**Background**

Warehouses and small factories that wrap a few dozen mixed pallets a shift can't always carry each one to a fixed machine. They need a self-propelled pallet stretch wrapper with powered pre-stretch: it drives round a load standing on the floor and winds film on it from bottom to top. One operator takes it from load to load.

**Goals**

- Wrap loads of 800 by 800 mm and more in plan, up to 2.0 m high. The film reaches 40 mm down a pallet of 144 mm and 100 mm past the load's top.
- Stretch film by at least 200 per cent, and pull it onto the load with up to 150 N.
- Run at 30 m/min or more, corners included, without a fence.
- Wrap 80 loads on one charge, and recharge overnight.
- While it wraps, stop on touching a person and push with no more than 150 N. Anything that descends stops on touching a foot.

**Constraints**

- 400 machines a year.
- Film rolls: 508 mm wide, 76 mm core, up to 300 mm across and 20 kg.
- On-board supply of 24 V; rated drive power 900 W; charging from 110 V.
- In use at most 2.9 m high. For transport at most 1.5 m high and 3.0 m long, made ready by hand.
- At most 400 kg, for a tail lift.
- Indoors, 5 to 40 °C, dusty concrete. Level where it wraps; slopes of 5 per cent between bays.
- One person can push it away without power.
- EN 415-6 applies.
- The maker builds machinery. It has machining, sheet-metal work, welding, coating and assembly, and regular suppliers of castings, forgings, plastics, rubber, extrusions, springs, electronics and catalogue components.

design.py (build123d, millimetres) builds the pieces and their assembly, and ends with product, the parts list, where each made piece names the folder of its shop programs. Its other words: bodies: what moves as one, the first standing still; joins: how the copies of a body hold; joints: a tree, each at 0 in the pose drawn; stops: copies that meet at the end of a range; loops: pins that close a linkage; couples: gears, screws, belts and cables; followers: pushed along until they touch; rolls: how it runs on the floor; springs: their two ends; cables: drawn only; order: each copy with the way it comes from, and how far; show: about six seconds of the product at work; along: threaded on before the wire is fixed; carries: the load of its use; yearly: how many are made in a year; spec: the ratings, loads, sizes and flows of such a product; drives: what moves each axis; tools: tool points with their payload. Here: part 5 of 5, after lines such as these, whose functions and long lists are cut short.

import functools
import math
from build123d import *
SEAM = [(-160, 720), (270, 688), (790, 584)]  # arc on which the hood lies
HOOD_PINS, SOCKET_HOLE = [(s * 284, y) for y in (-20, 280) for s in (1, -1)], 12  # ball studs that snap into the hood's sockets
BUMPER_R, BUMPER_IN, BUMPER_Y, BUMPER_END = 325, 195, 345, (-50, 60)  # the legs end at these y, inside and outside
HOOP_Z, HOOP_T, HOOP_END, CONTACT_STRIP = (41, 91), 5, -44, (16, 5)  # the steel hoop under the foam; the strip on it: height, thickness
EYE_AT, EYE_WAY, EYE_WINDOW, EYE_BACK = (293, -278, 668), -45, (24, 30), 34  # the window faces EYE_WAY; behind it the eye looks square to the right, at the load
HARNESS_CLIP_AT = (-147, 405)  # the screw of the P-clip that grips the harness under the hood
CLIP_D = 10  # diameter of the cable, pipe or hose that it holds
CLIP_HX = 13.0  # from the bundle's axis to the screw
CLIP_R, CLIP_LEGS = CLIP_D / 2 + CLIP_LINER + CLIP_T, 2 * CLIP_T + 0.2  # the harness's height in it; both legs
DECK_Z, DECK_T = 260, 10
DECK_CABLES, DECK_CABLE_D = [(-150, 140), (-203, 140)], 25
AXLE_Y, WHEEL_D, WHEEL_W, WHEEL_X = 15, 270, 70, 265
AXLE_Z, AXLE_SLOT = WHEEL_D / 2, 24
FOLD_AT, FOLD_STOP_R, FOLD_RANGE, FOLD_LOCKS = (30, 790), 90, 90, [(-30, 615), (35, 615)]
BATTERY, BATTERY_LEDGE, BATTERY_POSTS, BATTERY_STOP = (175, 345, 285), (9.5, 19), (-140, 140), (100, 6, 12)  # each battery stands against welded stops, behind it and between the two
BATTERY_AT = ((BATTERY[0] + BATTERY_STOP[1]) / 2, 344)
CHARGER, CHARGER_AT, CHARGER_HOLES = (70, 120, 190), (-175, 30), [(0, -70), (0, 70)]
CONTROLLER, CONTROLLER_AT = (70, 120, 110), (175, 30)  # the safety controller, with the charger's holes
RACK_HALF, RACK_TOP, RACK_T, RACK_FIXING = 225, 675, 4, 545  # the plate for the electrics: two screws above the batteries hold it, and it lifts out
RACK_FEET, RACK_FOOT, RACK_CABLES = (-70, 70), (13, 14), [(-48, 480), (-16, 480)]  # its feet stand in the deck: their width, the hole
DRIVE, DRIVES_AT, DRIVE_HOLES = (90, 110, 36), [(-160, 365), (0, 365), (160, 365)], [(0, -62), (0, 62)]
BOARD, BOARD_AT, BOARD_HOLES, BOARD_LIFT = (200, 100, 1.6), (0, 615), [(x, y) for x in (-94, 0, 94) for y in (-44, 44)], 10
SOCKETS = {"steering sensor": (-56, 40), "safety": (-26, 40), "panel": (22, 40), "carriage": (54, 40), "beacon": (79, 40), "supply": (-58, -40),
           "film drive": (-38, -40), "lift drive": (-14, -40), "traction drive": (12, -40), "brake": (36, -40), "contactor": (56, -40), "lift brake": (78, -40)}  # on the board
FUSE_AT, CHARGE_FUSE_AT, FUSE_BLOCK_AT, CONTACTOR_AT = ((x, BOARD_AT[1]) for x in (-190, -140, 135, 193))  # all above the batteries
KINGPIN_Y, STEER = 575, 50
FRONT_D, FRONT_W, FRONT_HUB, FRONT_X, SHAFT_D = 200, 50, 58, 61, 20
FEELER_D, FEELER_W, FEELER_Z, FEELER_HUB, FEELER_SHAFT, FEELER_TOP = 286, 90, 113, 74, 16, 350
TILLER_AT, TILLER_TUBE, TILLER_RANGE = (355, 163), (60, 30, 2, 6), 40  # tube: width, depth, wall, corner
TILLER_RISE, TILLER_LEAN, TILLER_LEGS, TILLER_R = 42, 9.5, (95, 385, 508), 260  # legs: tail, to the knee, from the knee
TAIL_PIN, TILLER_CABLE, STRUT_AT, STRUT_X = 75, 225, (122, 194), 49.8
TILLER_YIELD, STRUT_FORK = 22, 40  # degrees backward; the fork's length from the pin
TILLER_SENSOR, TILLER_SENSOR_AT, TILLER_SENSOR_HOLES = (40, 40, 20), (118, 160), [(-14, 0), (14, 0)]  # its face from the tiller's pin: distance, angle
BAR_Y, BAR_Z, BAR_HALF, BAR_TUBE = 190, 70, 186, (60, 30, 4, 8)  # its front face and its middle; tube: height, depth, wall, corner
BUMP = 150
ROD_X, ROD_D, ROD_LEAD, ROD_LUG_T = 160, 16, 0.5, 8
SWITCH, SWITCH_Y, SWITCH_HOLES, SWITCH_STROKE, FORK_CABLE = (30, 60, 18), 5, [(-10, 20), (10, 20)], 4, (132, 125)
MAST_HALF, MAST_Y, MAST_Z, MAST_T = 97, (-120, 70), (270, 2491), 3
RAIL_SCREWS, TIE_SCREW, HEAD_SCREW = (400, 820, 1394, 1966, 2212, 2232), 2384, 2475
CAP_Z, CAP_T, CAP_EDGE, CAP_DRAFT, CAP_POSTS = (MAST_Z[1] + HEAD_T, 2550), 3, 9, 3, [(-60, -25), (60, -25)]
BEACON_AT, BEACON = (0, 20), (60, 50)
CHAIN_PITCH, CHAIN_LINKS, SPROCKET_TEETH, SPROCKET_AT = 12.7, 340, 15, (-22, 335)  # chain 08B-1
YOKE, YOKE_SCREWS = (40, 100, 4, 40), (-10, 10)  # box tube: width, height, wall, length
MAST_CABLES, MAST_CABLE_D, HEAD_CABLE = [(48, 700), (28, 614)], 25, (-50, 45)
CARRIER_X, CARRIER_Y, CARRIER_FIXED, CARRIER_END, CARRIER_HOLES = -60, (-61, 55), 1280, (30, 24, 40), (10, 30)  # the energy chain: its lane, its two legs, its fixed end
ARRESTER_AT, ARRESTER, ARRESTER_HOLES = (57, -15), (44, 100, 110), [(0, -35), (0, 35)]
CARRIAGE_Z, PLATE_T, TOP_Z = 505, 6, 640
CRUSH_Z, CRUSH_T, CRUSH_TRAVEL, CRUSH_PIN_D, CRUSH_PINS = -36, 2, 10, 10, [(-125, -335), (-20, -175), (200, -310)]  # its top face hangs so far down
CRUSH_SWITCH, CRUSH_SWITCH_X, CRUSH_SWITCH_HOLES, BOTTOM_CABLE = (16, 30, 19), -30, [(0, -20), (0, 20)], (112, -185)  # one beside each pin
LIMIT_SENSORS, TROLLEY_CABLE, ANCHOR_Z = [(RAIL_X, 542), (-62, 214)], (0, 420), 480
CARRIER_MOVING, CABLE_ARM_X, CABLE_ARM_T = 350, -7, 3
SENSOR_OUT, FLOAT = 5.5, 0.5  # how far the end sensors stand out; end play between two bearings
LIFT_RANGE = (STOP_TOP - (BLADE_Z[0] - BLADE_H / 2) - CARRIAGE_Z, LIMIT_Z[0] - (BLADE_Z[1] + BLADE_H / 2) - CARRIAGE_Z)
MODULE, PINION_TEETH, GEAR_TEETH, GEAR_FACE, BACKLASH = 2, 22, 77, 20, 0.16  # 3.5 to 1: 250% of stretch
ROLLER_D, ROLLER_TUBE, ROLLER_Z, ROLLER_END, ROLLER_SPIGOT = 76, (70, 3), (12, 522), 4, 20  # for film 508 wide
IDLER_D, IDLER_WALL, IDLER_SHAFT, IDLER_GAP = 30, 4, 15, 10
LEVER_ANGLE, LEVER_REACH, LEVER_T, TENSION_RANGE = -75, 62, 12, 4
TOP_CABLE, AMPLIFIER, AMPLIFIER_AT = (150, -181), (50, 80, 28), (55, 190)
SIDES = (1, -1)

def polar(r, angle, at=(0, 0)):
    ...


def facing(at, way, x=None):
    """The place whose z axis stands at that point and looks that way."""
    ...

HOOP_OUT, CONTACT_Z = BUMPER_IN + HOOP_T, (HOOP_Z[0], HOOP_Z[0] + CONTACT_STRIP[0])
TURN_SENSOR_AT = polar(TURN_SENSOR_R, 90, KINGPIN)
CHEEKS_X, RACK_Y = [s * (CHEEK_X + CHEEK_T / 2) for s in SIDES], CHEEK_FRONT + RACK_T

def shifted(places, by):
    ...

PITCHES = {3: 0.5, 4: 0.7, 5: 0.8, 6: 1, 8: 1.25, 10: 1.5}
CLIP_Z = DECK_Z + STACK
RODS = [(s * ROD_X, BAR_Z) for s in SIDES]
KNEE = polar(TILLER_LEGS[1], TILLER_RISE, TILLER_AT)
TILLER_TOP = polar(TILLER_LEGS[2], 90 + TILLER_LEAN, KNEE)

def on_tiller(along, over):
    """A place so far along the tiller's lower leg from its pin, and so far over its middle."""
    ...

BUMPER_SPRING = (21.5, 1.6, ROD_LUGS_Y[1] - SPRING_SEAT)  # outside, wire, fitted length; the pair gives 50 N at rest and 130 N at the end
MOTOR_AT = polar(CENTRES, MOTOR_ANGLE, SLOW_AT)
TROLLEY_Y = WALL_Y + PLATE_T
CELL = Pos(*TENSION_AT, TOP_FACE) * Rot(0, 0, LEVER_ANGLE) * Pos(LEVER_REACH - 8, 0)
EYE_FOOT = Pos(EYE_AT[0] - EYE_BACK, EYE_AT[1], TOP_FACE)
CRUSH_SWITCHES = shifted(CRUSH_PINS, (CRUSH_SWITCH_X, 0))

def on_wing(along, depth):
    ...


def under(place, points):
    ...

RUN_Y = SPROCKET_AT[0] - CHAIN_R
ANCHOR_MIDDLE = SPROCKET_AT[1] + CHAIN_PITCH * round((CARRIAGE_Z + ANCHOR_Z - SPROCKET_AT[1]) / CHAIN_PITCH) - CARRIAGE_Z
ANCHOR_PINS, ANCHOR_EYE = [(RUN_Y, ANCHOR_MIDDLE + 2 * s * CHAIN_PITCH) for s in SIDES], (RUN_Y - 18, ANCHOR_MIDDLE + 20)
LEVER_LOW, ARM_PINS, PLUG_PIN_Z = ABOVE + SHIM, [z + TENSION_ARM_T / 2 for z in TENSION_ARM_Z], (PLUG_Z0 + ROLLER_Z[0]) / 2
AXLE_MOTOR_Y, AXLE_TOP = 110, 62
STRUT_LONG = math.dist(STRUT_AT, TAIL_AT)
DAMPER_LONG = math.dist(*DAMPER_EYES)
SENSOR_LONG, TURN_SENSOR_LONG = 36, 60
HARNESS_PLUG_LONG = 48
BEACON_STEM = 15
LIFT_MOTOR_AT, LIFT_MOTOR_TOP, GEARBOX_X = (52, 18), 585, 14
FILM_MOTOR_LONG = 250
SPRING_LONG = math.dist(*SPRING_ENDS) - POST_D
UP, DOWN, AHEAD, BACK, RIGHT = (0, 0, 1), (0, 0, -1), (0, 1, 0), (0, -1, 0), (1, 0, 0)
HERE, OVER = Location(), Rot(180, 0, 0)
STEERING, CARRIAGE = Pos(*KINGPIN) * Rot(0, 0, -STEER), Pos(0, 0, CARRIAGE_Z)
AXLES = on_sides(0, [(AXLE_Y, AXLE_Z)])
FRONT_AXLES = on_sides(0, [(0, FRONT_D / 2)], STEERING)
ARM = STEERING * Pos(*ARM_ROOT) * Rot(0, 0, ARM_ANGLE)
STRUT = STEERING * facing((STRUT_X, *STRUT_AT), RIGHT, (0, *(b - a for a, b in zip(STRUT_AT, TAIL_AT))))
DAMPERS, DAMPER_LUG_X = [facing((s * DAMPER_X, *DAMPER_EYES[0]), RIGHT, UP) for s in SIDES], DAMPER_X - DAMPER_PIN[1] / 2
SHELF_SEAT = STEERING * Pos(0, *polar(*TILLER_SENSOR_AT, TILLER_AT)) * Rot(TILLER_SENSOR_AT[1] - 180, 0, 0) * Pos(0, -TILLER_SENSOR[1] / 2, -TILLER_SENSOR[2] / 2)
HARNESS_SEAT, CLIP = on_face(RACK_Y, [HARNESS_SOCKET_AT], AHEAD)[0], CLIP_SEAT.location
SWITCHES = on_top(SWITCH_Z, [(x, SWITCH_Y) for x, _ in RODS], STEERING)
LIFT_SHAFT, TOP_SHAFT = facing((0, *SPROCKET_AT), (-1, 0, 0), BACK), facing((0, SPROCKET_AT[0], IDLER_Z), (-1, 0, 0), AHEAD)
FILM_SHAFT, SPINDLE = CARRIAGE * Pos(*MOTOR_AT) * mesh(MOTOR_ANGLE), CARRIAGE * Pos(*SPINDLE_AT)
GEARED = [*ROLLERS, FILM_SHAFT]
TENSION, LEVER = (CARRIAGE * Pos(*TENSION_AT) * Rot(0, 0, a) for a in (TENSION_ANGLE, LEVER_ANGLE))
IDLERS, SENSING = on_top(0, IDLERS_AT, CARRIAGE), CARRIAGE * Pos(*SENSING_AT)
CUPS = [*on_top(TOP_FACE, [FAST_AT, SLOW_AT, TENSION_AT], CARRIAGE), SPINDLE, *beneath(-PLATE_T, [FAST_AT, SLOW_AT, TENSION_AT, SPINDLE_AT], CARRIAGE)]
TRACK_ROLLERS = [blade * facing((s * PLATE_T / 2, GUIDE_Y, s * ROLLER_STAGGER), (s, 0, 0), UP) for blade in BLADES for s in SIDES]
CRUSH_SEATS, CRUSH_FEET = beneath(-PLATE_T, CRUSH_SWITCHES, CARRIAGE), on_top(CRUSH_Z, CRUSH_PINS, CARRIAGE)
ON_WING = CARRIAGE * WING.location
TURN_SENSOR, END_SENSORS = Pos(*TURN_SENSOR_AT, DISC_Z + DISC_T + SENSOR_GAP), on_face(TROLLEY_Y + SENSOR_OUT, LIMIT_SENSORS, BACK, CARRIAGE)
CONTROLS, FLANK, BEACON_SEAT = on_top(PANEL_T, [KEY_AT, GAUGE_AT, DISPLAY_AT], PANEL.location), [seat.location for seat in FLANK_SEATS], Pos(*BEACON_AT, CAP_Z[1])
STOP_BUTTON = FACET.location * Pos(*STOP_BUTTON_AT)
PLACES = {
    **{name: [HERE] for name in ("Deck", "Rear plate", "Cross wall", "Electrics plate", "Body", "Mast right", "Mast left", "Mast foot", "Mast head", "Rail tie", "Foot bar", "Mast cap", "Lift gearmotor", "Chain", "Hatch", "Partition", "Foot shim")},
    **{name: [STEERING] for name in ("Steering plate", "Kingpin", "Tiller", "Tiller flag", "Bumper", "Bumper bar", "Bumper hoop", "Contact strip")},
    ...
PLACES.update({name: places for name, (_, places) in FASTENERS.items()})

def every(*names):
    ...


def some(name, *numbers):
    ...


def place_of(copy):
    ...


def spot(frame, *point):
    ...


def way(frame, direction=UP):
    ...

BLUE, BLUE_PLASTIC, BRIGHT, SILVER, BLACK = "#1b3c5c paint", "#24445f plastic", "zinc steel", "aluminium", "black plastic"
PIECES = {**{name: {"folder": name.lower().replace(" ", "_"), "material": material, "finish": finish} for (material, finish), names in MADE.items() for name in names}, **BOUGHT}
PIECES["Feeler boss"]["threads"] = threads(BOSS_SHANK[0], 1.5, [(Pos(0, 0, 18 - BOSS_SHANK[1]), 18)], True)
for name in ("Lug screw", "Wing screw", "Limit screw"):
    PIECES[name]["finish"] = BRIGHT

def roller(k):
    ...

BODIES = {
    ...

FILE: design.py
    "mast": every("Mast right", "Mast left", "Doubler", "Fold screw", "Rail", "Rail screw", "Rail nut", "Front strip", "Mast foot", "Foot screw", "Foot nut", "Foot bar", "Bottom stop", "Stop screw", "Lift gearmotor", "Gearbox screw", "Rail tie", "Limit block", "Slot nut", "Limit screw",
                  "Mast head", "Idler yoke", "Idler sprocket bearing", "Yoke bolt", "Yoke nut", "Tension screw", "Tension nut", "Tension locknut", "Cap standoff", "Mast cap", "Cap screw", "Mast grommet", "Head grommet", "Chain",
                  "Fold shim", "Foot shim", "Foot bar screw", "Hatch", "Hatch screw", "Partition", "Fall arrester", "Arrester screw", "Beacon") + ["Switch nut-7", "Carrier end-2", *some("Carrier screw", 3, 4)]
    + some("Damper lug", 3, 4) + some("Damper pin", 3, 4),
    **{f"lock screw {k}": [f"Lock screw-{k}"] for k in range(1, 5)},
    "lift sprocket": every("Lift shaft", "Lift sprocket", "Sprocket key", "Sprocket screw"),
    "idler sprocket": ["Idler sprocket-1"],
    "carriage": every("Carriage wall", "Bottom plate", "Top plate", "Junction box", "Junction box lid", "Motor guard", "Box nut", "Wing screw", "Wall grommet", "Top grommet", "Amplifier", "Trolley plate", "Trolley blade", "Chain anchor", "Trolley screw", "Guide pin", "Bearing cup", "Cup screw",
                      "Roller bearing outer", "Film gearmotor", "Motor screw", "Idler shaft", "Idler screw", "Load cell", "Photo eye", "Sensor screw", "Cover standoff", "Carriage cover", "Cover screw",
                      "Idler spacer", "Proximity switch", "Ear screw", "Roller stud", "Cable arm", "Crush switch", "Box hatch", "Box hatch screw")
    + some("Idler bearing inner", 1, 2, 4, 5) + some("Sensor nut", 2, 3) + ["Carrier end-1", *some("Carrier screw", 1, 2)],
    **{copy.lower().replace("-", " "): [copy] for copy in every("Track roller", "Guide wheel", "Crush plunger")},
    "crush plate": every("Crush plate", "Crush pin", "Crush sleeve", "Crush screw"),
    "fast roller": [*roller(1), "Pinion-1"],
    "slow roller": [*roller(2), *every("Stretch gear", "Gear hub", "Gear washer", "Gear screw")],
    "film motor": ["Film motor shaft-1", "Pinion-2", "Gear key-3", "End washer-8", "End screw-8"],
    **{f"idler {k}": [f"Idler tube-{k}", *some("Idler bearing outer", k, k + 3)] for k in (1, 2)},
    "tension arm": every("Tension shaft", "Tension arm", "Tension lever", "Sensing shaft", "Sensing screw", "Sensing spacer") + some("Short pin", 3, 4, 5) + some("Roller bearing inner", 3, 7) + some("Idler bearing inner", 3, 6)
    + ["Shim-1", "End washer-9", "End screw-9"],
    "sensing roller": ["Sensing tube-1", *some("Idler bearing outer", 3, 6)],
    "spindle": every("Spindle rod", "Lower hub", "Upper hub", "Drag disc", "Drag felt", "Drag spring", "Drag washer", "Drag screw") + some("Long pin", 3, 4) + some("Roller bearing inner", 4, 8) + ["Shim-2"],
}


def joined(how, first, others):
    return [[copy, first, how] for copy in others]


def paired(how, firsts, seconds):
    return [[a, b, how] for a, b in zip(firsts, seconds)]


JOINS = [
    *joined("weld", "Deck-1", every("Side plate", "Rear plate", "Cross wall", "Cheek", "Battery stop") + some("Post", 1, 2) + some("Damper lug", 1, 2)), *[j for wall in every("Rear plate", "Cross wall") for j in joined("weld", wall, every("Side plate"))],
    *joined("weld", "Steering plate-1", every("Kingpin", "Fork plate") + some("Post", 3, 4, 5)), *[j for bar in every("Front axle", "Bumper bar", "Sensor shelf") for j in joined("weld", bar, every("Fork plate"))],
    *joined("weld", "Tiller-1", every("Tiller loop", "Tiller flag")), *joined("press", "Tiller-1", every("Tiller bush", "Tiller switch")), ["Tiller grommet-1", "Tiller-1", "snap"], ["Arm plug-1", "Feeler arm-1", "press"],
    *joined("weld", "Bumper hoop-1", every("Rod lug")), *joined("glue", "Bumper hoop-1", every("Bumper", "Contact strip")), ["Vent plug-1", "Bumper-1", "glue"],
    *joined("snap", "Deck-1", every("Deck grommet")), *joined("snap", "Electrics plate-1", every("Plate grommet")), *joined("snap", "Mast right-1", every("Mast grommet")), *joined("snap", "Hood-1", every("Hood socket")),
    *joined("weld", "Mast left-1", every("Mast right", "Partition")), *paired("weld", every("Doubler"), every("Mast right", "Mast left")), *joined("glue", "Front strip-1", every("Mast right", "Mast left")),
    *paired("weld", [half for half in every("Mast right", "Mast left") for _ in RAIL_SCREWS], every("Rail nut")), *paired("weld", every("Mast right", "Mast left"), every("Foot nut")),
    *paired("weld", some("Damper lug", 3, 4), every("Mast right", "Mast left")), *joined("snap", "Mast head-1", every("Head grommet")),
    *joined("weld", "Trolley plate-1", every("Trolley blade", "Chain anchor", "Cable arm")), *joined("weld", "Carriage wall-1", every("Bottom plate", "Top plate")), *joined("weld", "Junction box lid-1", every("Junction box", "Motor guard")),
    *paired("glue", every("Roller plug", "Roller cone"), 2 * every("Roller tube")), *paired("overmould", every("Roller sleeve"), every("Roller tube")),
    *paired("press", every("Roller bearing outer"), every("Bearing cup")), *paired("press", every("Idler bearing outer"), 2 * every("Idler tube", "Sensing tube")),
    # The ball bushes and all inner rings are push fits, shut in by shoulders, washers and the circlip
    *paired("press", every("Ball bush"), 2 * every("Guide block")), *joined("press", "Kingpin-1", every("Kingpin bearing inner")),
    *paired("press", every("Roller bearing inner"), every("Roller shaft", "Tension shaft", "Spindle rod", "Roller stub", "Tension shaft", "Spindle rod")),
    *paired("press", every("Idler bearing inner"), 2 * every("Idler shaft", "Sensing shaft")),
    *paired("press", every("Short pin", "Long pin"), every("Roller shaft") + 3 * every("Tension shaft") + every("Roller stub") + 2 * every("Spindle rod")),
    *paired("weld", every("Box nut"), 2 * every("Junction box") + every("Motor guard")), ["Wall grommet-1", "Trolley plate-1", "snap"], *paired("snap", every("Top grommet"), every("Top plate", "Bottom plate")),
    ["Drag felt-1", "Drag disc-1", "glue"], ["Tray-1", "Hood-1", "rests"], ["Tray cover-1", "Tray-1", "glue"],  # the cover is bonded on and doesn't open
]


def joint(name, on, frame, kind="hinge", axis=UP, moves=None, **more):
    return {"name": name, "type": kind, "on": on, "moves": moves or name, "at": spot(frame, 0, 0, 0), "axis": way(frame, axis), **more}


def across(y, z, frame=STEERING):
    return frame * facing((0, y, z), (-1, 0, 0))


LOCK_TURNS = 18
JOINTS = [
    *[joint(f"{hand} wheel", "frame", across(AXLE_Y, AXLE_Z, HERE)) for hand in ("right", "left")],
    joint("steering", "frame", STEERING, range=[0, 2 * STEER], holds_by="load"),  # the spring turns it toward the load, and the feeler holds it off
    *[joint(f"{hand} front wheel", "steering", across(0, FRONT_D / 2)) for hand in ("right", "left")],
    joint("feeler", "steering", PLACES["Feeler rim"][0]),  # its height and its arm's angle are set with screws and aren't listed as joints
    joint("tiller", "steering", across(*TILLER_AT), range=[-TILLER_YIELD, TILLER_RANGE], holds_by=["Gas spring rod-1", "Tail pin-1"]),  # nothing clamps it: its weight holds it on the gas spring, which is fully out
    joint("strut tube", "steering", STRUT),
    joint("strut rod", "strut tube", STRUT, "slide", RIGHT, range=[-40, 0]),
    *[j for k, place in enumerate(DAMPERS, 1) for j in (joint(f"damper tube {k}", "frame", place), joint(f"damper rod {k}", f"damper tube {k}", place, "slide", RIGHT))],
    joint("brake release", "frame", FLANK[1], "slide", range=[0, 15], holds_by=["Release knob-1", "Brake release-1"]),
    joint("bumper", "steering", STEERING * Pos(0, BAR_Y, RODS[0][1]), "slide", BACK, range=[0, BUMP]),
    *[joint(f"plunger {k + 1}", "steering", place, "slide", BACK, range=[0, SWITCH_STROKE]) for k, place in enumerate(SWITCHES)],
    joint("hood", "frame", Pos(0, *SEAM[1]), "slide", range=[0, 2000], loose=True),
    joint("stop button", "hood", STOP_BUTTON, "slide", DOWN, range=[0, 5]),
    joint("fold", "frame", across(*FOLD_AT, HERE), moves="mast", range=[0, FOLD_RANGE], holds_by=["Lock screw-1", "Cheek-1"], after={f"lock screw {k}": 360 * LOCK_TURNS for k in range(1, 5)}),
    *[joint(f"lock screw {k + 1}", "mast", place, "screw", pitch=PITCHES[10], range=[0, 360 * LOCK_TURNS], comes_out=True) for k, place in enumerate(PLACES["Lock screw"])],
    joint("lift", "mast", CARRIAGE * Pos(0, RUN_Y, ANCHOR_MIDDLE), "slide", moves="carriage", range=list(LIFT_RANGE)),
    joint("lift sprocket", "mast", LIFT_SHAFT),
    joint("idler sprocket", "mast", TOP_SHAFT),
    *[joint(copy.lower().replace("-", " "), "carriage", place_of(copy)) for copy in every("Track roller", "Guide wheel")],
    joint("crush plate", "carriage", CRUSH_FEET[1], "slide", range=[0, CRUSH_TRAVEL], holds_by="load"),  # what it meets lifts it, and it falls back; its pins have play, so that it also tilts
    *[joint(f"crush plunger {k + 1}", "carriage", place, "slide", DOWN, range=[0, CRUSH_TRAVEL]) for k, place in enumerate(CRUSH_SEATS)],
    *[joint(name, "carriage", place) for name, place in zip(("fast roller", "slow roller", "film motor", "idler 1", "idler 2", "spindle"), [*GEARED, *IDLERS, SPINDLE])],
    joint("tension arm", "carriage", TENSION, range=[-TENSION_RANGE, 0], holds_by="load"),
    joint("sensing roller", "tension arm", SENSING),
]
STOPS = [{"joint": name, "at": at, "between": [a, b]} for name, at, a, b in (
    ("steering", 0, "Post-4", "Post-2"), ("steering", 2 * STEER, "Post-5", "Post-2"), ("tiller", -TILLER_YIELD, "Tail pin-1", "Fork plate-1"), ("tiller", TILLER_RANGE, "Tail pin-1", "Fork plate-1"),
    ("bumper", 0, "Rod lug-1", "Guide block-1"), ("bumper", BUMP, "Rod lug-3", "Bumper bar-1"), ("fold", 0, "Fold screw-2", "Cheek-1"), ("fold", FOLD_RANGE, "Fold screw-2", "Cheek-1"),
    ("lift", LIFT_RANGE[0], "Trolley blade-1", "Bottom stop-1"), ("lift", LIFT_RANGE[1], "Trolley blade-2", "Limit block-1"), ("tension arm", 0, "Tension lever-1", "Load cell-1"), ("tension arm", -TENSION_RANGE, "Tension lever-1", "Load cell-1"),
    ("crush plate", 0, "Crush pin-1", "Bottom plate-1"), ("crush plate", CRUSH_TRAVEL, "Crush sleeve-1", "Bottom plate-1"))]
LIFT_RATIO = 360 / (SPROCKET_TEETH * CHAIN_PITCH)  # degrees of the sprocket for a millimetre of lift
COUPLES = [
    {"follows": "slow roller", "drive": "film motor", "ratio": -PINION_TEETH / GEAR_TEETH, "between": ["Stretch gear-1", "Pinion-2"]},
    {"follows": "fast roller", "drive": "slow roller", "ratio": -GEAR_TEETH / PINION_TEETH, "between": ["Pinion-1", "Stretch gear-1"]},
    {"follows": "lift sprocket", "drive": "lift", "ratio": LIFT_RATIO, "between": ["Lift sprocket-1", "Chain anchor-1"], "belt": "Chain-1"},  # the anchor is no wheel: the sprocket drives it by the chain's ends
    {"follows": "idler sprocket", "drive": "lift sprocket", "between": ["Idler sprocket-1", "Lift sprocket-1"], "belt": "Chain-1"},
]


def put(copies, direction=None, travel=60, **more):
    """Steps that bring copies in from a direction, or each from its own +z."""
    ways = {}
    for copy in copies:
        ways.setdefault((copy.rsplit("-", 1)[0], *(direction or way(place_of(copy)))), []).append(copy)
    return [{"put": same, "from": list(key[1:]), "travel": travel, **more} for key, same in ways.items()]


def group(name, first, *steps):
    return [{"group": name, "steps": [{"put": [first]}, *sum(steps, [])]}]


def bring(name, direction, travel):
    return [{"put": [f"@{name}"], "from": list(direction), "travel": travel}]


def bearing(name, k, out=1):
    return [{"put": [f"{name} bearing outer-{k}", f"{name} bearing inner-{k}"], "from": way(place_of(f"{name} bearing outer-{k}"), (0, 0, out)), "travel": 90}]


def together(copies, direction, travel):
    return [{"put": copies, "from": list(direction), "travel": travel}]


def cup(k, shaft=(), travel=20):
    """A cup with its bearing. Its shaft is pressed in on the bench, against a sleeve on the inner ring, and goes into the carriage with it."""
    return group(f"cup {k}", f"Bearing cup-{k}", bearing("Roller", k), list(shaft)) + bring(f"cup {k}", way(CUPS[k - 1]), travel) + put(some("Cup screw", 3 * k - 2, 3 * k - 1, 3 * k), travel=20)


def from_inside(nut):
    """A nut's way to the panel: up through the hood's opening, across, and onto its thread."""
    return {"put": [nut], "path": [[45 * c for c in way(place_of(nut))], [a - b for a, b in zip((-190, 300, 722), spot(place_of(nut), 0, 0, 45))], [0, 0, -200]]}


def end_screw(k):
    return put([f"End washer-{k}", f"End screw-{k}"], travel=30)


def track_roller(k):
    return [{"put": [f"Roller stud-{k}", f"Track roller-{k}"], "path": [[8 * c for c in way(TRACK_ROLLERS[k - 1])], [0, 0, 60 if k % 2 else -60]]}]


FORK_RIGHT, FORK_LEFT, FORK_AHEAD, FORK_BACK = (way(STEERING, d) for d in (RIGHT, (-1, 0, 0), AHEAD, BACK))
CHASSIS = [
    {"put": ["Deck-1"]}, *put(every("Cross wall", "Side plate", "Rear plate"), DOWN, 220), *put(some("Post", 1, 2) + some("Damper lug", 1, 2) + every("Battery stop")), *put(every("Cheek"), UP), *put(every("Deck grommet")), *put(every("Rear lug"), BACK), *put(every("Lug screw")),
    *together(every("Transaxle", "Transaxle shaft"), DOWN, 220), *put(every("Axle shim"), DOWN, 130), *put(every("Transaxle screw")), *put(every("Wheel key"), UP, 10),
    *[step for k in (1, 2) for step in together([f"Drive tyre-{k}", f"Drive hub-{k}"], way(AXLES[k - 1]), 90) + end_screw(k)],
    *group("kingpin housing", "Kingpin housing-1", bearing("Kingpin", 2, -1), put(every("Kingpin spacer"), DOWN), bearing("Kingpin", 1, -1)), *bring("kingpin housing", UP, 30), *put(every("Housing screw")),
    *put(["Steering sensor-1", "Sensor nut-1"]), *[step for k in (1, 2) for step in together([f"Damper tube-{k}", f"Damper rod-{k}"], UP, 60)], *put(some("Damper pin", 1, 2), travel=45),
]
FEELER_UNIT = group(
    "feeler", "Feeler arm-1", put(every("Nut bar"), way(ARM, (-1, 0, 0)), 130), put(every("Arm plug")), put(every("Feeler boss"), travel=80), put(every("Boss nut")), put(every("Feeler shaft"), DOWN, 280), put(every("Height screw")), put(every("Shaft collar"), DOWN, 100), put(every("Collar screw")),
    together(every("Feeler tyre", "Feeler rim"), DOWN, 100), end_screw(5), put(every("Knob")))
FORK_UNIT = group(
    "fork", "Steering plate-1", put(every("Kingpin") + some("Post", 3, 4, 5)), put(every("Fork plate"), DOWN), put(every("Bumper bar"), DOWN, 70), put(every("Front axle"), travel=260), put(every("Sensor shelf")),
    group("tiller", "Tiller-1", put(["Tiller loop-1"], FORK_RIGHT), put(["Tiller loop-2"], FORK_LEFT), put(every("Tiller flag"), UP), put(every("Tiller bush"), travel=80), put(every("Tiller grommet", "Tiller switch"))), bring("tiller", FORK_AHEAD, 160),
    put(every("Tiller pin"), travel=110), put(every("Tiller washer", "Tiller nut")), put(some("Strut spacer", 1, 2)), together(every("Gas spring tube", "Gas spring rod"), FORK_RIGHT, 10), put(every("Strut pin"), travel=40),
    put(every("Tail pin"), travel=125), put(["Strut spacer-3", *every("Tail washer", "Tail nut")]), put(every("Tiller sensor", "Shelf screw"), travel=40),
    put(every("Wheel spacer"), travel=90), *[together([f"Front tyre-{k}", f"Front hub-{k}"], way(FRONT_AXLES[k - 1]), 90) + end_screw(k + 2) for k in (1, 2)],
    *[group(f"guide {k}", f"Guide block-{k}", put([f"Ball bush-{k}"], FORK_BACK, 80), put([f"Ball bush-{k + 2}"], FORK_AHEAD, 125), together([f"Bumper switch-{k}", f"Switch plunger-{k}"], UP, 30), put(some("Switch screw", 2 * k - 1, 2 * k)))
      + bring(f"guide {k}", DOWN, 80) for k in (1, 2)], put(every("Block screw")), put(every("Bumper spring"), FORK_AHEAD, 100),
    group("bumper", "Bumper hoop-1", put(every("Rod lug"), UP, 80), put(every("Contact strip"), DOWN, 30), put(every("Bumper"), UP, 100), put(every("Vent plug"))), bring("bumper", DOWN, 160),
    put(every("Guide rod"), FORK_BACK, 400), *[end_screw(k) for k in (10, 11, 12, 13)], put(every("Hoop rest"), DOWN), put(every("Rest screw")),
    FEELER_UNIT, bring("feeler", way(ARM, RIGHT), 140), put(every("Arm screw")),
)
CARRIAGE_UNIT = group(
    "carriage", "Carriage wall-1", put(["Bottom plate-1"], DOWN), put(["Top plate-1"], UP),
    group("trolley", "Trolley plate-1", put(every("Trolley blade", "Chain anchor", "Cable arm"), AHEAD), *[track_roller(k + 1) for k in range(len(TRACK_ROLLERS))], put(every("Guide wheel", "Guide pin"), travel=50),
          put(["Carrier end-1"], AHEAD), put(some("Carrier screw", 1, 2), travel=15)),
    bring("trolley", AHEAD, 30), put(every("Trolley screw", "Wall grommet", "Top grommet")), put(every("Proximity switch") + some("Sensor nut", 2, 3)),
    cup(4), cup(7), put(every("Load cell", "Photo eye")), put(every("Sensor screw")),
    together(every("Film gearmotor", "Film motor shaft"), DOWN, 60), put(every("Motor screw")),
    together(every("Crush switch", "Crush plunger"), DOWN, 20), put(every("Ear screw")[2:]), group("junction box", "Junction box-1", put(some("Box nut", 1, 2), travel=20), put(every("Junction box lid", "Motor guard"), UP), put(["Box nut-3"], travel=20)), bring("junction box", way(ON_WING), 60), put(every("Wing screw"), travel=20),
    group("sensing roller", "Sensing tube-1", bearing("Idler", 3), bearing("Idler", 6), put(every("Sensing shaft"), travel=620), put(every("Sensing spacer")), put(["Tension arm-1"], DOWN), put(["Tension arm-2"], UP), put(every("Sensing screw"))),
    bring("sensing roller", way(TENSION, (0, -1, 0)), 90), cup(3, put(every("Tension shaft"), DOWN, 40), 700), put(some("Short pin", 3, 4), travel=40), put(["Shim-1", "Tension lever-1"]), put(["Short pin-5"], travel=40), end_screw(9),
    *[group(f"roller {k}", f"Roller tube-{k}", put([f"Roller sleeve-{k}"], UP, 520), put([f"Roller plug-{k}"], DOWN), put([f"Roller cone-{k}"], UP)) + bring(f"roller {k}", way(HERE, (*polar(1, a), 0)), 120)
      + cup(k, put([f"Roller shaft-{k}"], UP, 90), 70) + cup(k + 4, put([f"Roller stub-{k}"], DOWN, 60), 50) + put([f"Short pin-{k}", f"Long pin-{k}"], travel=70) for k, a in ((2, 200), (1, -90))],
    *[put([f"Gear key-{k + 1}"], way(place, RIGHT), 8) for k, place in enumerate(GEARED)], group("gear", "Gear hub-1", put(every("Stretch gear", "Gear washer", "Gear screw"))), bring("gear", UP, 60), put(every("Pinion"), UP), *[end_screw(k) for k in (6, 7, 8)],
    *[group(f"idler {k}", f"Idler tube-{k}", bearing("Idler", k), bearing("Idler", k + 3), put([f"Idler shaft-{k}"], UP, 660), put(some("Idler spacer", k, k + 2))) + bring(f"idler {k}", out, 90) for k, out in ((1, BACK), (2, RIGHT))], put(every("Idler screw")),
    group("spindle", "Spindle rod-1", put(every("Lower hub"), DOWN, 120), put(every("Upper hub"), UP, 90), put(some("Long pin", 3, 4), travel=80)), put(["Shim-2"]), bring("spindle", UP, 50),
    cup(8, travel=30),  # only now, so that the anvil reaches the spindle's upper bearing from below
    group("drag", "Drag disc-1", put(every("Drag felt"))), bring("drag", DOWN, 20), put(every("Drag spring", "Drag washer", "Drag screw"), travel=30),
    [{"put": [pin], "path": [[0, 0, 45], out]} for pin, out in zip(every("Crush pin"), ([0, -200, 0], [-300, 0, 0], [0, -200, 0]))], put(every("Crush sleeve", "Crush plate"), DOWN, 30), put(every("Crush screw")),
    put(every("Cover standoff")), put(every("Carriage cover"), UP, 150), put(every("Cover screw")),
)
MAST_UNIT = group(
    "mast", "Mast left-1", put(["Doubler-2", "Partition-1"], RIGHT, 20), put([*every("Rail nut")[len(RAIL_SCREWS):], "Foot nut-2"], travel=15),
    group("right half", "Mast right-1", put(["Doubler-1"], (-1, 0, 0), 20), put([*every("Rail nut")[:len(RAIL_SCREWS)], "Foot nut-1"], travel=15)), bring("right half", RIGHT, 30), put(some("Damper lug", 3, 4) + every("Front strip", "Mast grommet"), AHEAD), put(every("Rail"), BACK),
    put(every("Rail screw")[:2 * len(RAIL_SCREWS)]),
    group("lift drive", "Mast foot-1", together(every("Lift gearmotor", "Lift shaft"), UP, 60), put(every("Gearbox screw")), put(every("Sprocket key"), BACK, 8), put(every("Lift sprocket"), travel=35), put(every("Sprocket screw"), travel=14)),
    bring("lift drive", DOWN, 340), put(every("Foot shim"), DOWN, 80), put(every("Bottom stop", "Foot bar"), BACK), put(every("Stop screw", "Foot screw", "Foot bar screw")),
    [{"put": ["Carrier end-2"], "path": [[0, -60, 0], [-80, 0, 0]]}], put(some("Carrier screw", 3, 4)),
    CARRIAGE_UNIT, bring("carriage", UP, 2100), put(every("Slot nut"), UP, 200), put(["Limit block-1", "Limit screw-1"], BACK), put(every("Rail tie"), UP, 160), put(every("Rail screw")[-4:-2]),
    group("mast head", "Idler yoke-1", [{"put": [screw], "path": [[0, 0, -75], [0, 2 * YOKE[3] * s, 0]]} for screw, s in zip(every("Tension screw"), (-1, 1))], put(every("Tension nut"), travel=75),
          together(every("Idler sprocket", "Idler sprocket bearing"), AHEAD, 70), put(every("Yoke bolt", "Yoke nut")), put(every("Mast head"), UP), put(every("Fall arrester"), DOWN, 120), put(every("Arrester screw", "Tension locknut", "Cap standoff", "Head grommet"))),
    bring("mast head", UP, 160), put(every("Rail screw")[-2:]),
    group("amplifier", "Box hatch-1", put(every("Amplifier") + some("Ear screw", 1, 2))), bring("amplifier", way(ON_WING, DOWN), 45), put(every("Box hatch screw"), travel=20),  # with its leads plugged in
    [{"put": ["Chain-1"], "in_place": "threaded"}],  # its ends are pinned to the anchor through the hatch
    put(every("Hatch"), (-1, 0, 0)), put(every("Hatch screw")), group("cap", "Mast cap-1", put(["Beacon-1", "Switch nut-7"])), bring("cap", UP, 60), put(every("Cap screw")),
)
ORDER = [
    *CHASSIS, *FORK_UNIT, *bring("fork", DOWN, 140), *put(every("Kingpin circlip")), {"put": ["Steering spring-1"], "path": [[29, 0, 0], [700 * c for c in way(place_of("Steering spring-1"))]]},
    *put(every("Charger", "Charger screw", "Safety controller", "Controller screw")),
    *put(every("Battery"), UP, 300), *[{"put": [copy], "path": [[12 * c for c in way(place_of(copy), RIGHT)], [0, 0, 300]]} for copy in every("Battery clamp")], *put(every("Clamp washer", "Clamp screw")),
    *put(every("Body spacer")), *group("body", "Body-1", put(every("Ball stud"), travel=20), together(every("Brake release", "Release knob"), way(FLANK[1]), 50), put(every("Mains inlet") + some("Switch nut", 5, 6), travel=50),
                                      [{"put": [f"Pin nut-{k + 1}"], "path": [[15 * c for c in way(place_of(f"Pin nut-{k + 1}"))], [-x / 4, 0, 0], [0, 0, 120]]} for k, (x, _) in enumerate(HOOD_PINS)]), *bring("body", UP, 600), *put(every("Body washer", "Body screw"), travel=480),
    *MAST_UNIT, *bring("mast", BACK, 260), *put(every("Fold shim"), UP, 240), *put(every("Fold screw", "Lock screw"), travel=35), *put(some("Damper pin", 3, 4), travel=45),
    *group("electrics", "Electrics plate-1", put(every("Plate grommet", "Motor drive", "Contactor", "Fuse holder", "Charge fuse", "Fuse block", "Unit screw", "Board standoff", "Logic board", "Board screw", "Harness socket") + ["Switch nut-8"])),
    *bring("electrics", UP, 600), *put(every("Plate screw")), *put(every("Harness plug")),
    *group("hood", "Hood-1", put(every("Hood socket", "Fascia", "Push button", "Key switch", "Charge gauge", "Display")), together(every("Stop button", "Stop button head"), way(STOP_BUTTON), 60), [from_inside(nut) for nut in every("Button nut") + some("Switch nut", 1, 2, 3, 4)],
           together(every("Clip band", "Clip liner"), way(CLIP), 30), put(every("Clip screw"), travel=30), [{"put": ["Clip nut-1"], "path": [[20 * c for c in way(place_of("Clip nut-1"))], [-25, -100, 25], [0, 0, -200]]}], put(every("Tray"), travel=140), put(every("Tray cover"))), *bring("hood", UP, 300),
]


def cable(d, *legs, finish="black rubber"):
    """A cable through corners (x, y, z) or (x, y, z, radius), each leg (body, frame, corners); without a radius it bends at 3.2 diameters."""
    corners, through = [(body, (frame * Pos(*p[:3])).position, (*p, 3.2 * d)[3]) for body, frame, points in legs for p in points], []
    ways = [(b[1] - a[1]).normalized() for a, b in zip(corners, corners[1:])]
    for (body, at, r), a, b in zip(corners, [ways[0], *ways], [*ways, ways[-1]]):
        back = r * math.tan(math.radians(a.get_angle(b)) / 2)
        through += [[body, [round(c, 1) for c in p], [round(c, 4) for c in w]] for p, w in [(at - a * back, a), (at + b * back, b)][:1 + (back > 0.5)]]
    return {"d": d, "finish": finish, "through": through}


def fixed(*points):
    return "frame", HERE, points


def from_socket(name, out, *points):
    """A leg that leaves a plug of the logic board and turns at y = out."""
    x, z = BOARD_AT[0] - SOCKETS[name][0], BOARD_AT[1] + SOCKETS[name][1]
    return fixed((x, RACK_Y + BOARD_LIFT + BOARD[2] + 7, z), (x, out, z), *[(x, *p) if len(p) == 2 else p for p in points])


def on_carriage(*points):
    return "carriage", CARRIAGE, points


def from_controller(k, *points):
    """A leg that leaves the safety controller's terminal k and goes round the right edge of the electrics plate."""
    x, y, z = CONTROLLER_AT[0], CONTROLLER_AT[1] + 52 - 9 * k, 446 + 8 * k
    return fixed((x, y, DECK_Z + CONTROLLER[2]), (x, y, z), (-ROUND_PLATE, y, z), *[(*p, z) if len(p) == 2 else p for p in points])


def through_kingpin(k, x, y):
    """From the safety controller over the batteries, and down the kingpin so far off its axis."""
    lane = 200 + 7 * k
    return from_controller(k, (-ROUND_PLATE, 185), *[(*p, POST_Z - 7) for p in ((-ROUND_PLATE, lane), (x + 2 * y, lane), (x, KINGPIN_Y + y))], (x, KINGPIN_Y + y, CLIP_Z + 20))


CORES = [(3.3 * x, 3.3 * y, 3.3 * x * y) for x in SIDES for y in SIDES]


def core(k, legs):
    """The way of one of four cables that are bundled."""
    return [(body, Pos(CORES[k]) * frame, points) for body, frame, points in legs]


def chained(d, k, start, run, end):
    """One of the cables in the energy chain, and its run on the carriage."""
    return cable(d, start, *core(k, [*TO_CARRIAGE, on_carriage(*run)]), on_carriage(end))


def behind_plate(k, ahead, low):
    """Through a grommet of the electrics plate, in a loop behind it between the dampers, and to a grommet of the mast."""
    (x0, z0), (x1, z1), y = RACK_CABLES[k], MAST_CABLES[k], 94
    return fixed((x0, ahead, z0), (x0, y, z0), (x0, y, low), (x1, y, low), (x1, y, z1))


RED, (PLUS_POST, MINUS_POST) = "red rubber", [(s * BATTERY_AT[0], BATTERY_AT[1] + BATTERY_POSTS[0]) for s in (-1, 1)]
POST_Z, LINK_Y, DRIVE_Z = DECK_Z + BATTERY[2], BATTERY_AT[1] + BATTERY_POSTS[1], [DRIVES_AT[0][1] + s * DRIVE[1] / 2 for s in (-1, 1)]
FUSE_FACE, FUSE_FOOT, STUD_TIP, CHARGER_TOP, ROUND_PLATE = RACK_Y + 30, FUSE_AT[1] - 33, RACK_Y + 48, DECK_Z + CHARGER[2], -RACK_HALF - 11
AMPLIFIER_Z = [AMPLIFIER_AT[1] + s * AMPLIFIER[1] / 2 for s in (-1, 1)]
CRUSH_LEAD_Z = -17
CARRIER_R, CARRIER_LOW = (CARRIER_Y[1] - CARRIER_Y[0]) / 2 - 0.5, 576
CARRIER_LOOP = ("mast", HERE, [(CARRIER_X, y, CARRIER_LOW, CARRIER_R) for y in CARRIER_Y[::-1]])
TO_CARRIAGE = [behind_plate(0, 162, 335), ("mast", HERE, [(MAST_CABLES[0][0], 44, MAST_CABLES[0][1]), *[(x, CARRIER_Y[1], CARRIER_FIXED + 90) for x in (MAST_CABLES[0][0], CARRIER_X)]]), CARRIER_LOOP,
               on_carriage((CARRIER_X, CARRIER_Y[0], TROLLEY_CABLE[1]), *[(TROLLEY_CABLE[0], y, TROLLEY_CABLE[1]) for y in (-73, -172)])]
TO_LIFT = [behind_plate(1, 144, 370), ("mast", HERE, [(MAST_CABLES[1][0], 48, MAST_CABLES[1][1]), (*LIFT_MOTOR_AT, MAST_CABLES[1][1])])]
BEFORE_PLATE, HARNESS_END = (-ROUND_PLATE, 163), (HARNESS_CLIP_AT[0] - CLIP_HX, 335, 692)

# Supply. The two sealed batteries in series give 24 V, 100 Ah.
# The charger is double insulated and gives them 12 A on 2.5 mm2, through a fuse of 20 A at their end. Its 110 V cord plugs into the body's left flank, so the hood stays on.
# 24 V power: 100 A fuse, contactor and fuse block on 16 mm2 (8 across). Each PWM drive has its own fuse, and its current limit is set to its motor's peak.
#   Traction drive, 60 A fuse: transaxle motor, 22 A, 63 A peak, on 10 mm2 (7 across) through the deck. Its brake, 1 A, has its own output and lead from the board.
#   Lift drive, 20 A fuse: lift motor, 14 A, 28 A peak, on 4 mm2 (5 across) into the mast. Its brake, 0.4 A, and its Hall pulses share a lead from the board.
#   Film drive, 20 A fuse: film motor, 14 A, 28 A peak, on chain-grade 4 mm2 (6 across) in the energy chain.
# 24 V control, 2.6 A: through the charger's fused lock-out contact, which opens while the mains is on, to the board's own fuse. It feeds the board's 5 V regulator (0.2 A), the beeper, the beacon and these:
#   panel lead, through the hood's plug: key switch, six buttons, gauge, display; steering sensor lead; safety lead: the safety controller (0.2 A), and its signals back;
#   carriage lead, through the amplifier's plug: load cell, upper and lower end sensors.
# Stop circuit. Every guard is a two-channel input of the safety controller and carries 10 mA of test pulses, so that a short or a stuck contact trips it:
#   both contacts of the stop button, through the hood's plug; both bumper switches, the contact strip, the tiller's sensor and its two buttons, down the kingpin;
#   the three crush switches, on a lead of their own in the energy chain; the monitor contact of the brake's release; the up button's second contact.
#   Its two force-guided contacts in series feed the contactor's coil and both brakes, 24 V 1.8 A. Its safe outputs enable each drive for each way, as the second channel.
#   It doesn't start again until the contactor's mirror contact has closed. The drives' enable leads and the mirror contact's lead run straight to it.
#   A wrapping cycle needs the tiller upright. While a tiller button is held, the tiller may be down; while the reverse button is held, the bumper is muted and only backward is enabled;
#   while the up button is held, the crush plate is muted and only lifting is enabled. Nothing mutes the stop button.
#   Without power, the knob in the left flank lifts the axle's brake and stays out, so that one person can push and steer the machine. No drive is enabled until it is in again.
# The controller's limits: 42 m/min, which the bumper's slide covers, and up to the axle's 80 only in a fenced lane; ramps of 0.5 m/s2.
#   38 m/min while the steering sensor sees a turn to the right, and while the carriage is in its upper half, where the film's pull is held to 100 N as well.
# Slack: the mast's cables hang in loops behind the electrics plate for the fold, and the amplifier's in the junction box, so that its hatch comes out.
#   The hood's leads are one harness, gripped by a clip under it. 1,500 of it lie over the batteries, so that the hood can be set down beside the machine, or unplugged.
CABLES = [
    cable(8, fixed((*PLUS_POST, POST_Z), (*PLUS_POST, 598), (FUSE_AT[0], PLUS_POST[1], 598), (FUSE_AT[0], FUSE_FACE, 598)), finish=RED),
    cable(8, fixed((FUSE_AT[0], FUSE_FACE, 632), (FUSE_AT[0], 215, 632), *[(CONTACTOR_AT[0] + 15, y, CONTACTOR_AT[1]) for y in (215, STUD_TIP)]), finish=RED),
    cable(8, fixed(*[(x, y, CONTACTOR_AT[1]) for x, y in ((CONTACTOR_AT[0] - 15, STUD_TIP), (CONTACTOR_AT[0] - 15, 197), (FUSE_BLOCK_AT[0] - 10, 197), (FUSE_BLOCK_AT[0] - 10, FUSE_FACE))]), finish=RED),
    cable(7, fixed((120, 138, FUSE_FOOT), (120, 138, 510), (-135, 138, 510), (-135, 138, DRIVE_Z[1])), finish=RED),
    cable(5, fixed((135, 132, FUSE_FOOT), (135, 132, 455), (30, 132, 455), (30, 132, DRIVE_Z[1])), finish=RED),
    cable(5, fixed((150, 132, FUSE_FOOT), (150, 132, DRIVE_Z[1])), finish=RED),
    cable(8, fixed((*MINUS_POST, POST_Z), (*MINUS_POST, 574), (190, 148, 562), (190, 148, DRIVE_Z[1]))),
    cable(8, fixed(*[(s * BATTERY_AT[0], LINK_Y, z) for s, z in ((1, POST_Z), (1, 590), (-1, 590), (-1, POST_Z))])),
    *[cable(8, fixed((a[0] + DRIVE[0] / 2, 140, 330), (b[0] - DRIVE[0] / 2, 140, 330))) for a, b in zip(DRIVES_AT, DRIVES_AT[1:])],
    cable(7, ("frame", FLANK[0], [(0, 0, -40), (0, 0, -110)]), fixed((CHARGER_AT[0] - 22, 20, CHARGER_TOP))),
    cable(4, fixed((-180, 70, CHARGER_TOP), *[(x, y, 525) for x, y in ((-180, 70), (ROUND_PLATE, 70), (ROUND_PLATE, 140), (CHARGE_FUSE_AT[0], 140))], (CHARGE_FUSE_AT[0], 140, FUSE_FOOT)), finish=RED),
    cable(4, fixed(*[(x, y, 590) for x, y in ((CHARGE_FUSE_AT[0], FUSE_FACE), (CHARGE_FUSE_AT[0], 170), (FUSE_AT[0] + 10, 170), (FUSE_AT[0] + 10, FUSE_FACE))]), finish=RED),
    cable(4, fixed((-195, 70, CHARGER_TOP), *[(x, y, 485) for x, y in ((-195, 70), (ROUND_PLATE, 70), (ROUND_PLATE, 140), (-190, 140))], (-190, 140, DRIVE_Z[1]))),
    cable(3, from_socket("supply", 156, (156, 535), (ROUND_PLATE, 156, 535), (ROUND_PLATE, 70, 535), (-165, 70, 535), (-165, 70, CHARGER_TOP)), finish=RED),
    cable(3, from_socket("supply", 151, (151, 445), (140, 140, 445), (140, 140, DRIVE_Z[1]))),
    *[cable(4, from_socket(name, 154, (154, z), (x, 150, z), (x, 150, DRIVE_Z[1]))) for name, x, z in (("film drive", 170, 437), ("traction drive", -150, 437))],
    cable(4, from_socket("lift drive", 152, (152, DRIVE_Z[1]))),
    cable(4, from_socket("contactor", 162, (162, 545), (205, 150, 545), (205, 150, CONTACTOR_AT[1] - 32))),
    *[cable(7, fixed(*[(DECK_CABLES[0][0] + 4 * s, DECK_CABLES[0][1], z) for z in (DRIVE_Z[0], AXLE_Z + AXLE_TOP)])) for s in SIDES],
    cable(4, from_socket("brake", 164, (164, 295), (DECK_CABLES[1][0] + 4, 164, 295), *[(DECK_CABLES[1][0] + 4, DECK_CABLES[1][1] - 4, z) for z in (295, AXLE_Z + AXLE_TOP)])),
    cable(5, ("frame", FLANK[1], [(0, 0, -40), (0, 0, -75)]), fixed((-226, DECK_CABLES[1][1] + 4, 315), *[(DECK_CABLES[1][0] - 4, DECK_CABLES[1][1] + 4, z) for z in (275, AXLE_Z + AXLE_TOP)])),  # the brake's Bowden cable
    cable(4, from_socket("steering sensor", 180, (50, 240, 556), (50, 560, 556), (*TURN_SENSOR_AT, 420), (*TURN_SENSOR_AT, TURN_SENSOR.position.Z + TURN_SENSOR_LONG + 6))),

    cable(5, through_kingpin(6, 0, 0), ("steering", STEERING, [(0, 0, 170), (26, 140, 170), (26, 190, 215), (26, 335, 215)]),
          ("tiller", STEERING, [(18, *on_tiller(60, 28)), *[(0, *on_tiller(along, over)) for along, over in ((160, 22), (TILLER_CABLE - 35, 42), (TILLER_CABLE, 42), (TILLER_CABLE, -4))],
                                *[(0, *polar(TILLER_R, a, polar(TILLER_R / math.cos(math.radians(90 + TILLER_LEAN - TILLER_RISE) / 2), 135 + (TILLER_LEAN + TILLER_RISE) / 2, KNEE))) for a in (-44, -28, -11, 5)],
                                (0, *polar(16, TILLER_LEAN - 90, TILLER_TOP))])),
    cable(3, through_kingpin(9, 0, 4.4), ("steering", STEERING, [(*polar(4.4, 90 + STEER), 180), (0, 130, 180)]), ("steering", SHELF_SEAT, [(0, y, TILLER_SENSOR[2] / 2) for y in (-45, -TILLER_SENSOR[1] / 2)])),
    *[cable(4, through_kingpin(7 + (s < 0), 4.6 * s, 0), ("steering", STEERING, [(*polar(4.6 * s, STEER), 160), (12 * s, *FORK_CABLE), ((ROD_X - 5) * s, *FORK_CABLE)]), ("steering", switch, [(-5 * s, y, SWITCH[2] / 2) for y in (70, SWITCH[1] / 2)]))
      for s, switch in zip(SIDES, SWITCHES)],
    cable(3, ("bumper", STEERING, [*[(*polar(HOOP_OUT + 2.5, 160, (0, BUMPER_Y)), z) for z in (HOOP_Z[0], 30)], (-115, 414, 30), (-115, 414, 135)]),
          ("steering", SWITCHES[1], [(-5, 150, 40), *[(-5, y, SWITCH[2] / 2) for y in (70, SWITCH[1] / 2)]])),
    *[cable(5, fixed((RACK_CABLES[1][0] + CORES[k][0], 144, DRIVE_Z[1])), *core(k, TO_LIFT), ("mast", HERE, [(*shifted([LIFT_MOTOR_AT], CORES[k])[0], LIFT_MOTOR_TOP)])) for k in (0, 2)],
    cable(6, from_socket("lift brake", 160, (RACK_CABLES[1][0], 152, 530)), *core(1, TO_LIFT), ("mast", HERE, [(*shifted([LIFT_MOTOR_AT], CORES[1])[0], LIFT_MOTOR_TOP)])),
    cable(4, from_socket("beacon", 153, (-20, 156, 535)), *core(3, TO_LIFT[:1]),
          ("mast", HERE, [(MAST_CABLES[1][0] + CORES[3][0], 52, MAST_CABLES[1][1] + CORES[3][2]), (72, 55, 660), (72, 55, 2300), (*HEAD_CABLE, 2400), (*HEAD_CABLE, CAP_Z[0] + 20), (*BEACON_AT, CAP_Z[0] + 20), (*BEACON_AT, CAP_Z[1] - BEACON_STEM)])),
    cable(19, ("mast", HERE, [(CARRIER_X, CARRIER_Y[1], CARRIER_FIXED)]), CARRIER_LOOP, on_carriage((CARRIER_X, CARRIER_Y[0], CARRIER_MOVING)), finish=BLACK),
    *[chained(6, k, fixed(*[(122 + 9 * k, 148, z) for z in (DRIVE_Z[1], RACK_CABLES[0][1])]), [(TROLLEY_CABLE[0], -172, 335), (*MOTOR_AT, 335)], (*shifted([MOTOR_AT], CORES[k])[0], TOP_Z - FILM_MOTOR_LONG)) for k in (0, 1)],
    chained(7, 2, from_socket("carriage", 165), [(TROLLEY_CABLE[0], -162, 268), (*on_wing(2, 22), 268), *[(*on_wing(along, 18), 70) for along in (2, 52)]], (*shifted([on_wing(52, 18)], CORES[2])[0], AMPLIFIER_Z[0])),
    cable(5, from_controller(5, BEFORE_PLATE, (40, 163)), *core(3, [*TO_CARRIAGE, on_carriage((TROLLEY_CABLE[0], -160, 250), (BOTTOM_CABLE[0] + 3, -163, 250))]),
          on_carriage(*[(*BOTTOM_CABLE, z) for z in (200, 45, CRUSH_LEAD_Z)], *[(*p, CRUSH_LEAD_Z) for p in ((BOTTOM_CABLE[0], CRUSH_SWITCHES[2][1] + 5), *shifted([(-CRUSH_SWITCH[0] / 2, 5)], CRUSH_SWITCHES[2]))])),
    cable(3, ("mast", HERE, [(ARRESTER_AT[0] - 16, ARRESTER_AT[1] - 20, MAST_Z[1] - ARRESTER[2])]), on_carriage((PLATE_T, ANCHOR_EYE[0], ANCHOR_EYE[1] + 40), (PLATE_T, *ANCHOR_EYE)), finish="steel"),  # the arrester's wire
    *[cable(4, on_carriage(*[(*on_wing(along, 18 + 3 * s), z) for along, z in ((68, AMPLIFIER_Z[0]), (68, 80), (95, 80), (95, 320))],
                           (TOP_CABLE[0] + 2.2 * s, TOP_CABLE[1], 400), (TOP_CABLE[0] + 2.2 * s, TOP_CABLE[1], 712), (*end, 712), (*end, z)))
      for s, end, z in ((-1, under(CELL, [(0, 13)])[0], LEVER_LOW + LEVER_T), (1, under(EYE_FOOT, [(-8, 0)])[0], EYE_AT[2] + 18))],
    *[cable(3, on_carriage((x, TROLLEY_Y + SENSOR_OUT - SENSOR_LONG - 6, z), (x, -190, z), (x + 22, -190, z), (58, -152, at), *[(*on_wing(along, deep), h) for along, h in ((12, at), (12, 95), (38, 95), (38, AMPLIFIER_Z[0]))]))
      for (x, z), at, deep in zip(LIMIT_SENSORS, (215, 185), (9, 13))],
    cable(3, on_carriage(*[(*p, CRUSH_LEAD_Z) for p in shifted([(-CRUSH_SWITCH[0] / 2, -5), (-66, -5)], CRUSH_SWITCHES[2]) + shifted([(154, -10), (CRUSH_SWITCH[0] / 2, -10)], CRUSH_SWITCHES[1])])),
    cable(3, on_carriage(*[(*p, CRUSH_LEAD_Z) for p in shifted([(-CRUSH_SWITCH[0] / 2, 0), (-40, 0)], CRUSH_SWITCHES[1]) + shifted([(0, 60), (0, CRUSH_SWITCH[1] / 2)], CRUSH_SWITCHES[0])])),
    *[cable(3, from_controller(k, BEFORE_PLATE, (x + 40, 163), (x + 40, 140), (x + 40, 140, DRIVE_Z[1]))) for k, (x, _) in enumerate(DRIVES_AT[::-1])],
    cable(3, from_controller(3, (-ROUND_PLATE, 140), (214, 140), (214, 140, CONTACTOR_AT[1] - 32))),
    cable(6, from_socket("safety", 163, (163, 530), (BEFORE_PLATE[0], 163, 530)), fixed(*from_controller(10)[2][::-1])),
    cable(3, from_controller(4, (-ROUND_PLATE, 290), (-ROUND_PLATE, 290, POST_Z + 2), (-225, 290, POST_Z + 2)), ("frame", FLANK[1], [(0, 6, -62), (0, 6, -40)])),
    cable(5, ("frame", HARNESS_SEAT, [(0, 0, -20), (0, 0, -60)]), fixed(*[(CONTROLLER_AT[0] - 20, 60, z) for z in (560, DECK_Z + CONTROLLER[2])])),
    cable(6, ("frame", HARNESS_SEAT, [(-6, 0, -20), (-6, 0, -45)]), fixed((248, 75, 595), (248, 240, 595), (-22, 240, 595)), fixed(*from_socket("panel", 200)[2][::-1])),
    cable(CLIP_D, ("frame", HARNESS_SEAT, [(0, 0, HARNESS_PLUG_LONG), (0, 0, 100)]), fixed(*[(x, y, 572) for x, y in ((225, 450), (-110, 450), (-110, 380), (150, 380), (150, 310), (-235, 310))], (-235, 470, 600)),
          ("hood", CLIP, [(CLIP_HX, y, CLIP_R) for y in (70, -42)]), ("hood", HERE, [HARNESS_END])),
    *[cable(3, ("hood", HERE, [HARNESS_END, (HARNESS_END[0], 315, 712), *bends]), ("hood", place, [(0, 0, -56), (0, 0, -deep)]))
      for bends, deep, places in (([], 40, [STOP_BUTTON]), ([(-175, 230, 725)], 40, CONTROLS), ([(-175, 230, 725)], 26, PLACES["Push button"])) for place in places],
]


def wrapping(way_run, lift, film, steering=STEER):
    """Where the joints stand after so much way, at that height, with so much film paid out."""
    turns = lambda length, d: round(length / d * 360 / math.pi)
    return {"roll": way_run, "right front wheel": turns(way_run, FRONT_D), "left front wheel": turns(way_run, FRONT_D), "feeler": turns(film, FEELER_D), "lift": lift, "steering": steering, "film motor": turns(film, ROLLER_D),
            "spindle": -turns(film * PINION_TEETH / GEAR_TEETH, 250), "idler 1": turns(film * PINION_TEETH / GEAR_TEETH, IDLER_D), "idler 2": turns(film, IDLER_D), "sensing roller": -turns(film, IDLER_D)}


product = {
    "name": "Self-propelled pallet stretch wrapper",
    "yearly": 400,
    "pieces": PIECES,
    "bodies": BODIES,
    "joins": JOINS,
    "joints": JOINTS,
    "stops": STOPS,
    "loops": [{"between": ["strut rod", "tiller"], "at": spot(STRUT, STRUT_LONG, 0, 0), "axis": FORK_RIGHT, "type": "slot", "along": way(STRUT, RIGHT)},
              *[{"between": [f"damper rod {k}", "mast"], "at": spot(place, DAMPER_LONG, 0, 0), "axis": list(RIGHT)} for k, place in enumerate(DAMPERS, 1)]],
    "couples": COUPLES,
    "followers": [{"joint": "strut rod", "between": ["Gas spring rod-1", "Tail pin-1"], "toward": 1},
                  *[{"joint": f"plunger {k}", "between": [f"Switch plunger-{k}", f"Rod lug-{k}"], "toward": 1} for k in (1, 2)],
                  *[{"joint": f"crush plunger {k}", "between": [f"Crush plunger-{k}", "Crush plate-1"], "toward": -1} for k in (1, 2, 3)]],
    "springs": [{"copy": "Steering spring-1", "from": ["frame", spot(place_of("Steering spring-1"), 0, 0, 0)], "to": ["steering", spot(place_of("Steering spring-1"), 0, 0, SPRING_LONG)]},
                *[{"copy": copy, "from": ["steering", spot(place_of(copy), 0, 0, 0)], "to": ["bumper", spot(place_of(copy), 0, 0, BUMPER_SPRING[2])]} for copy in every("Bumper spring")]],
    "drives": [*[{"joint": f"{hand} wheel", "by": ["Transaxle-1", f"Transaxle shaft-{k}"], "rated": 17.5, "peak": 50, "speed": 566, "brake": True} for k, hand in ((1, "right"), (2, "left"))],
               {"joint": "lift", "by": ["Lift gearmotor-1", "Lift shaft-1"], "rated": 950, "peak": 1800, "speed": 100, "brake": True},
               {"joint": "film motor", "by": ["Film gearmotor-1", "Film motor shaft-1"], "rated": 5.5, "peak": 12, "speed": 2400}],
    "tools": [{"on": "Lower hub-1", "at": spot(SPINDLE, 0, 0, sum(ROLLER_Z) / 2), "payload_kg": 20}],
    "rolls": {"along": list(AHEAD), "wheels": [["right wheel", "Drive tyre-1"], ["left wheel", "Drive tyre-2"]]},
    "carries": [{"on": ["Lower hub-1"], "newtons": 200}],
    "cables": CABLES,
    "order": ORDER,
    "show": [{"move": {"steering": STEER, "tiller": TILLER_RANGE}, "seconds": 1}, {"move": {**wrapping(300, LIFT_RANGE[0] + 20, 0), "tiller": 0}, "seconds": 1},
             {"move": wrapping(900, LIFT_RANGE[1] - 20, 600), "seconds": 2.5, "steady": True}, {"move": wrapping(1200, 0, 900, 0), "seconds": 1.5}],
    "spec": {"size": [None, None, CAP_Z[1] + BEACON[1]], "grams": 350000, "volts": 24, "watts": 900},
}
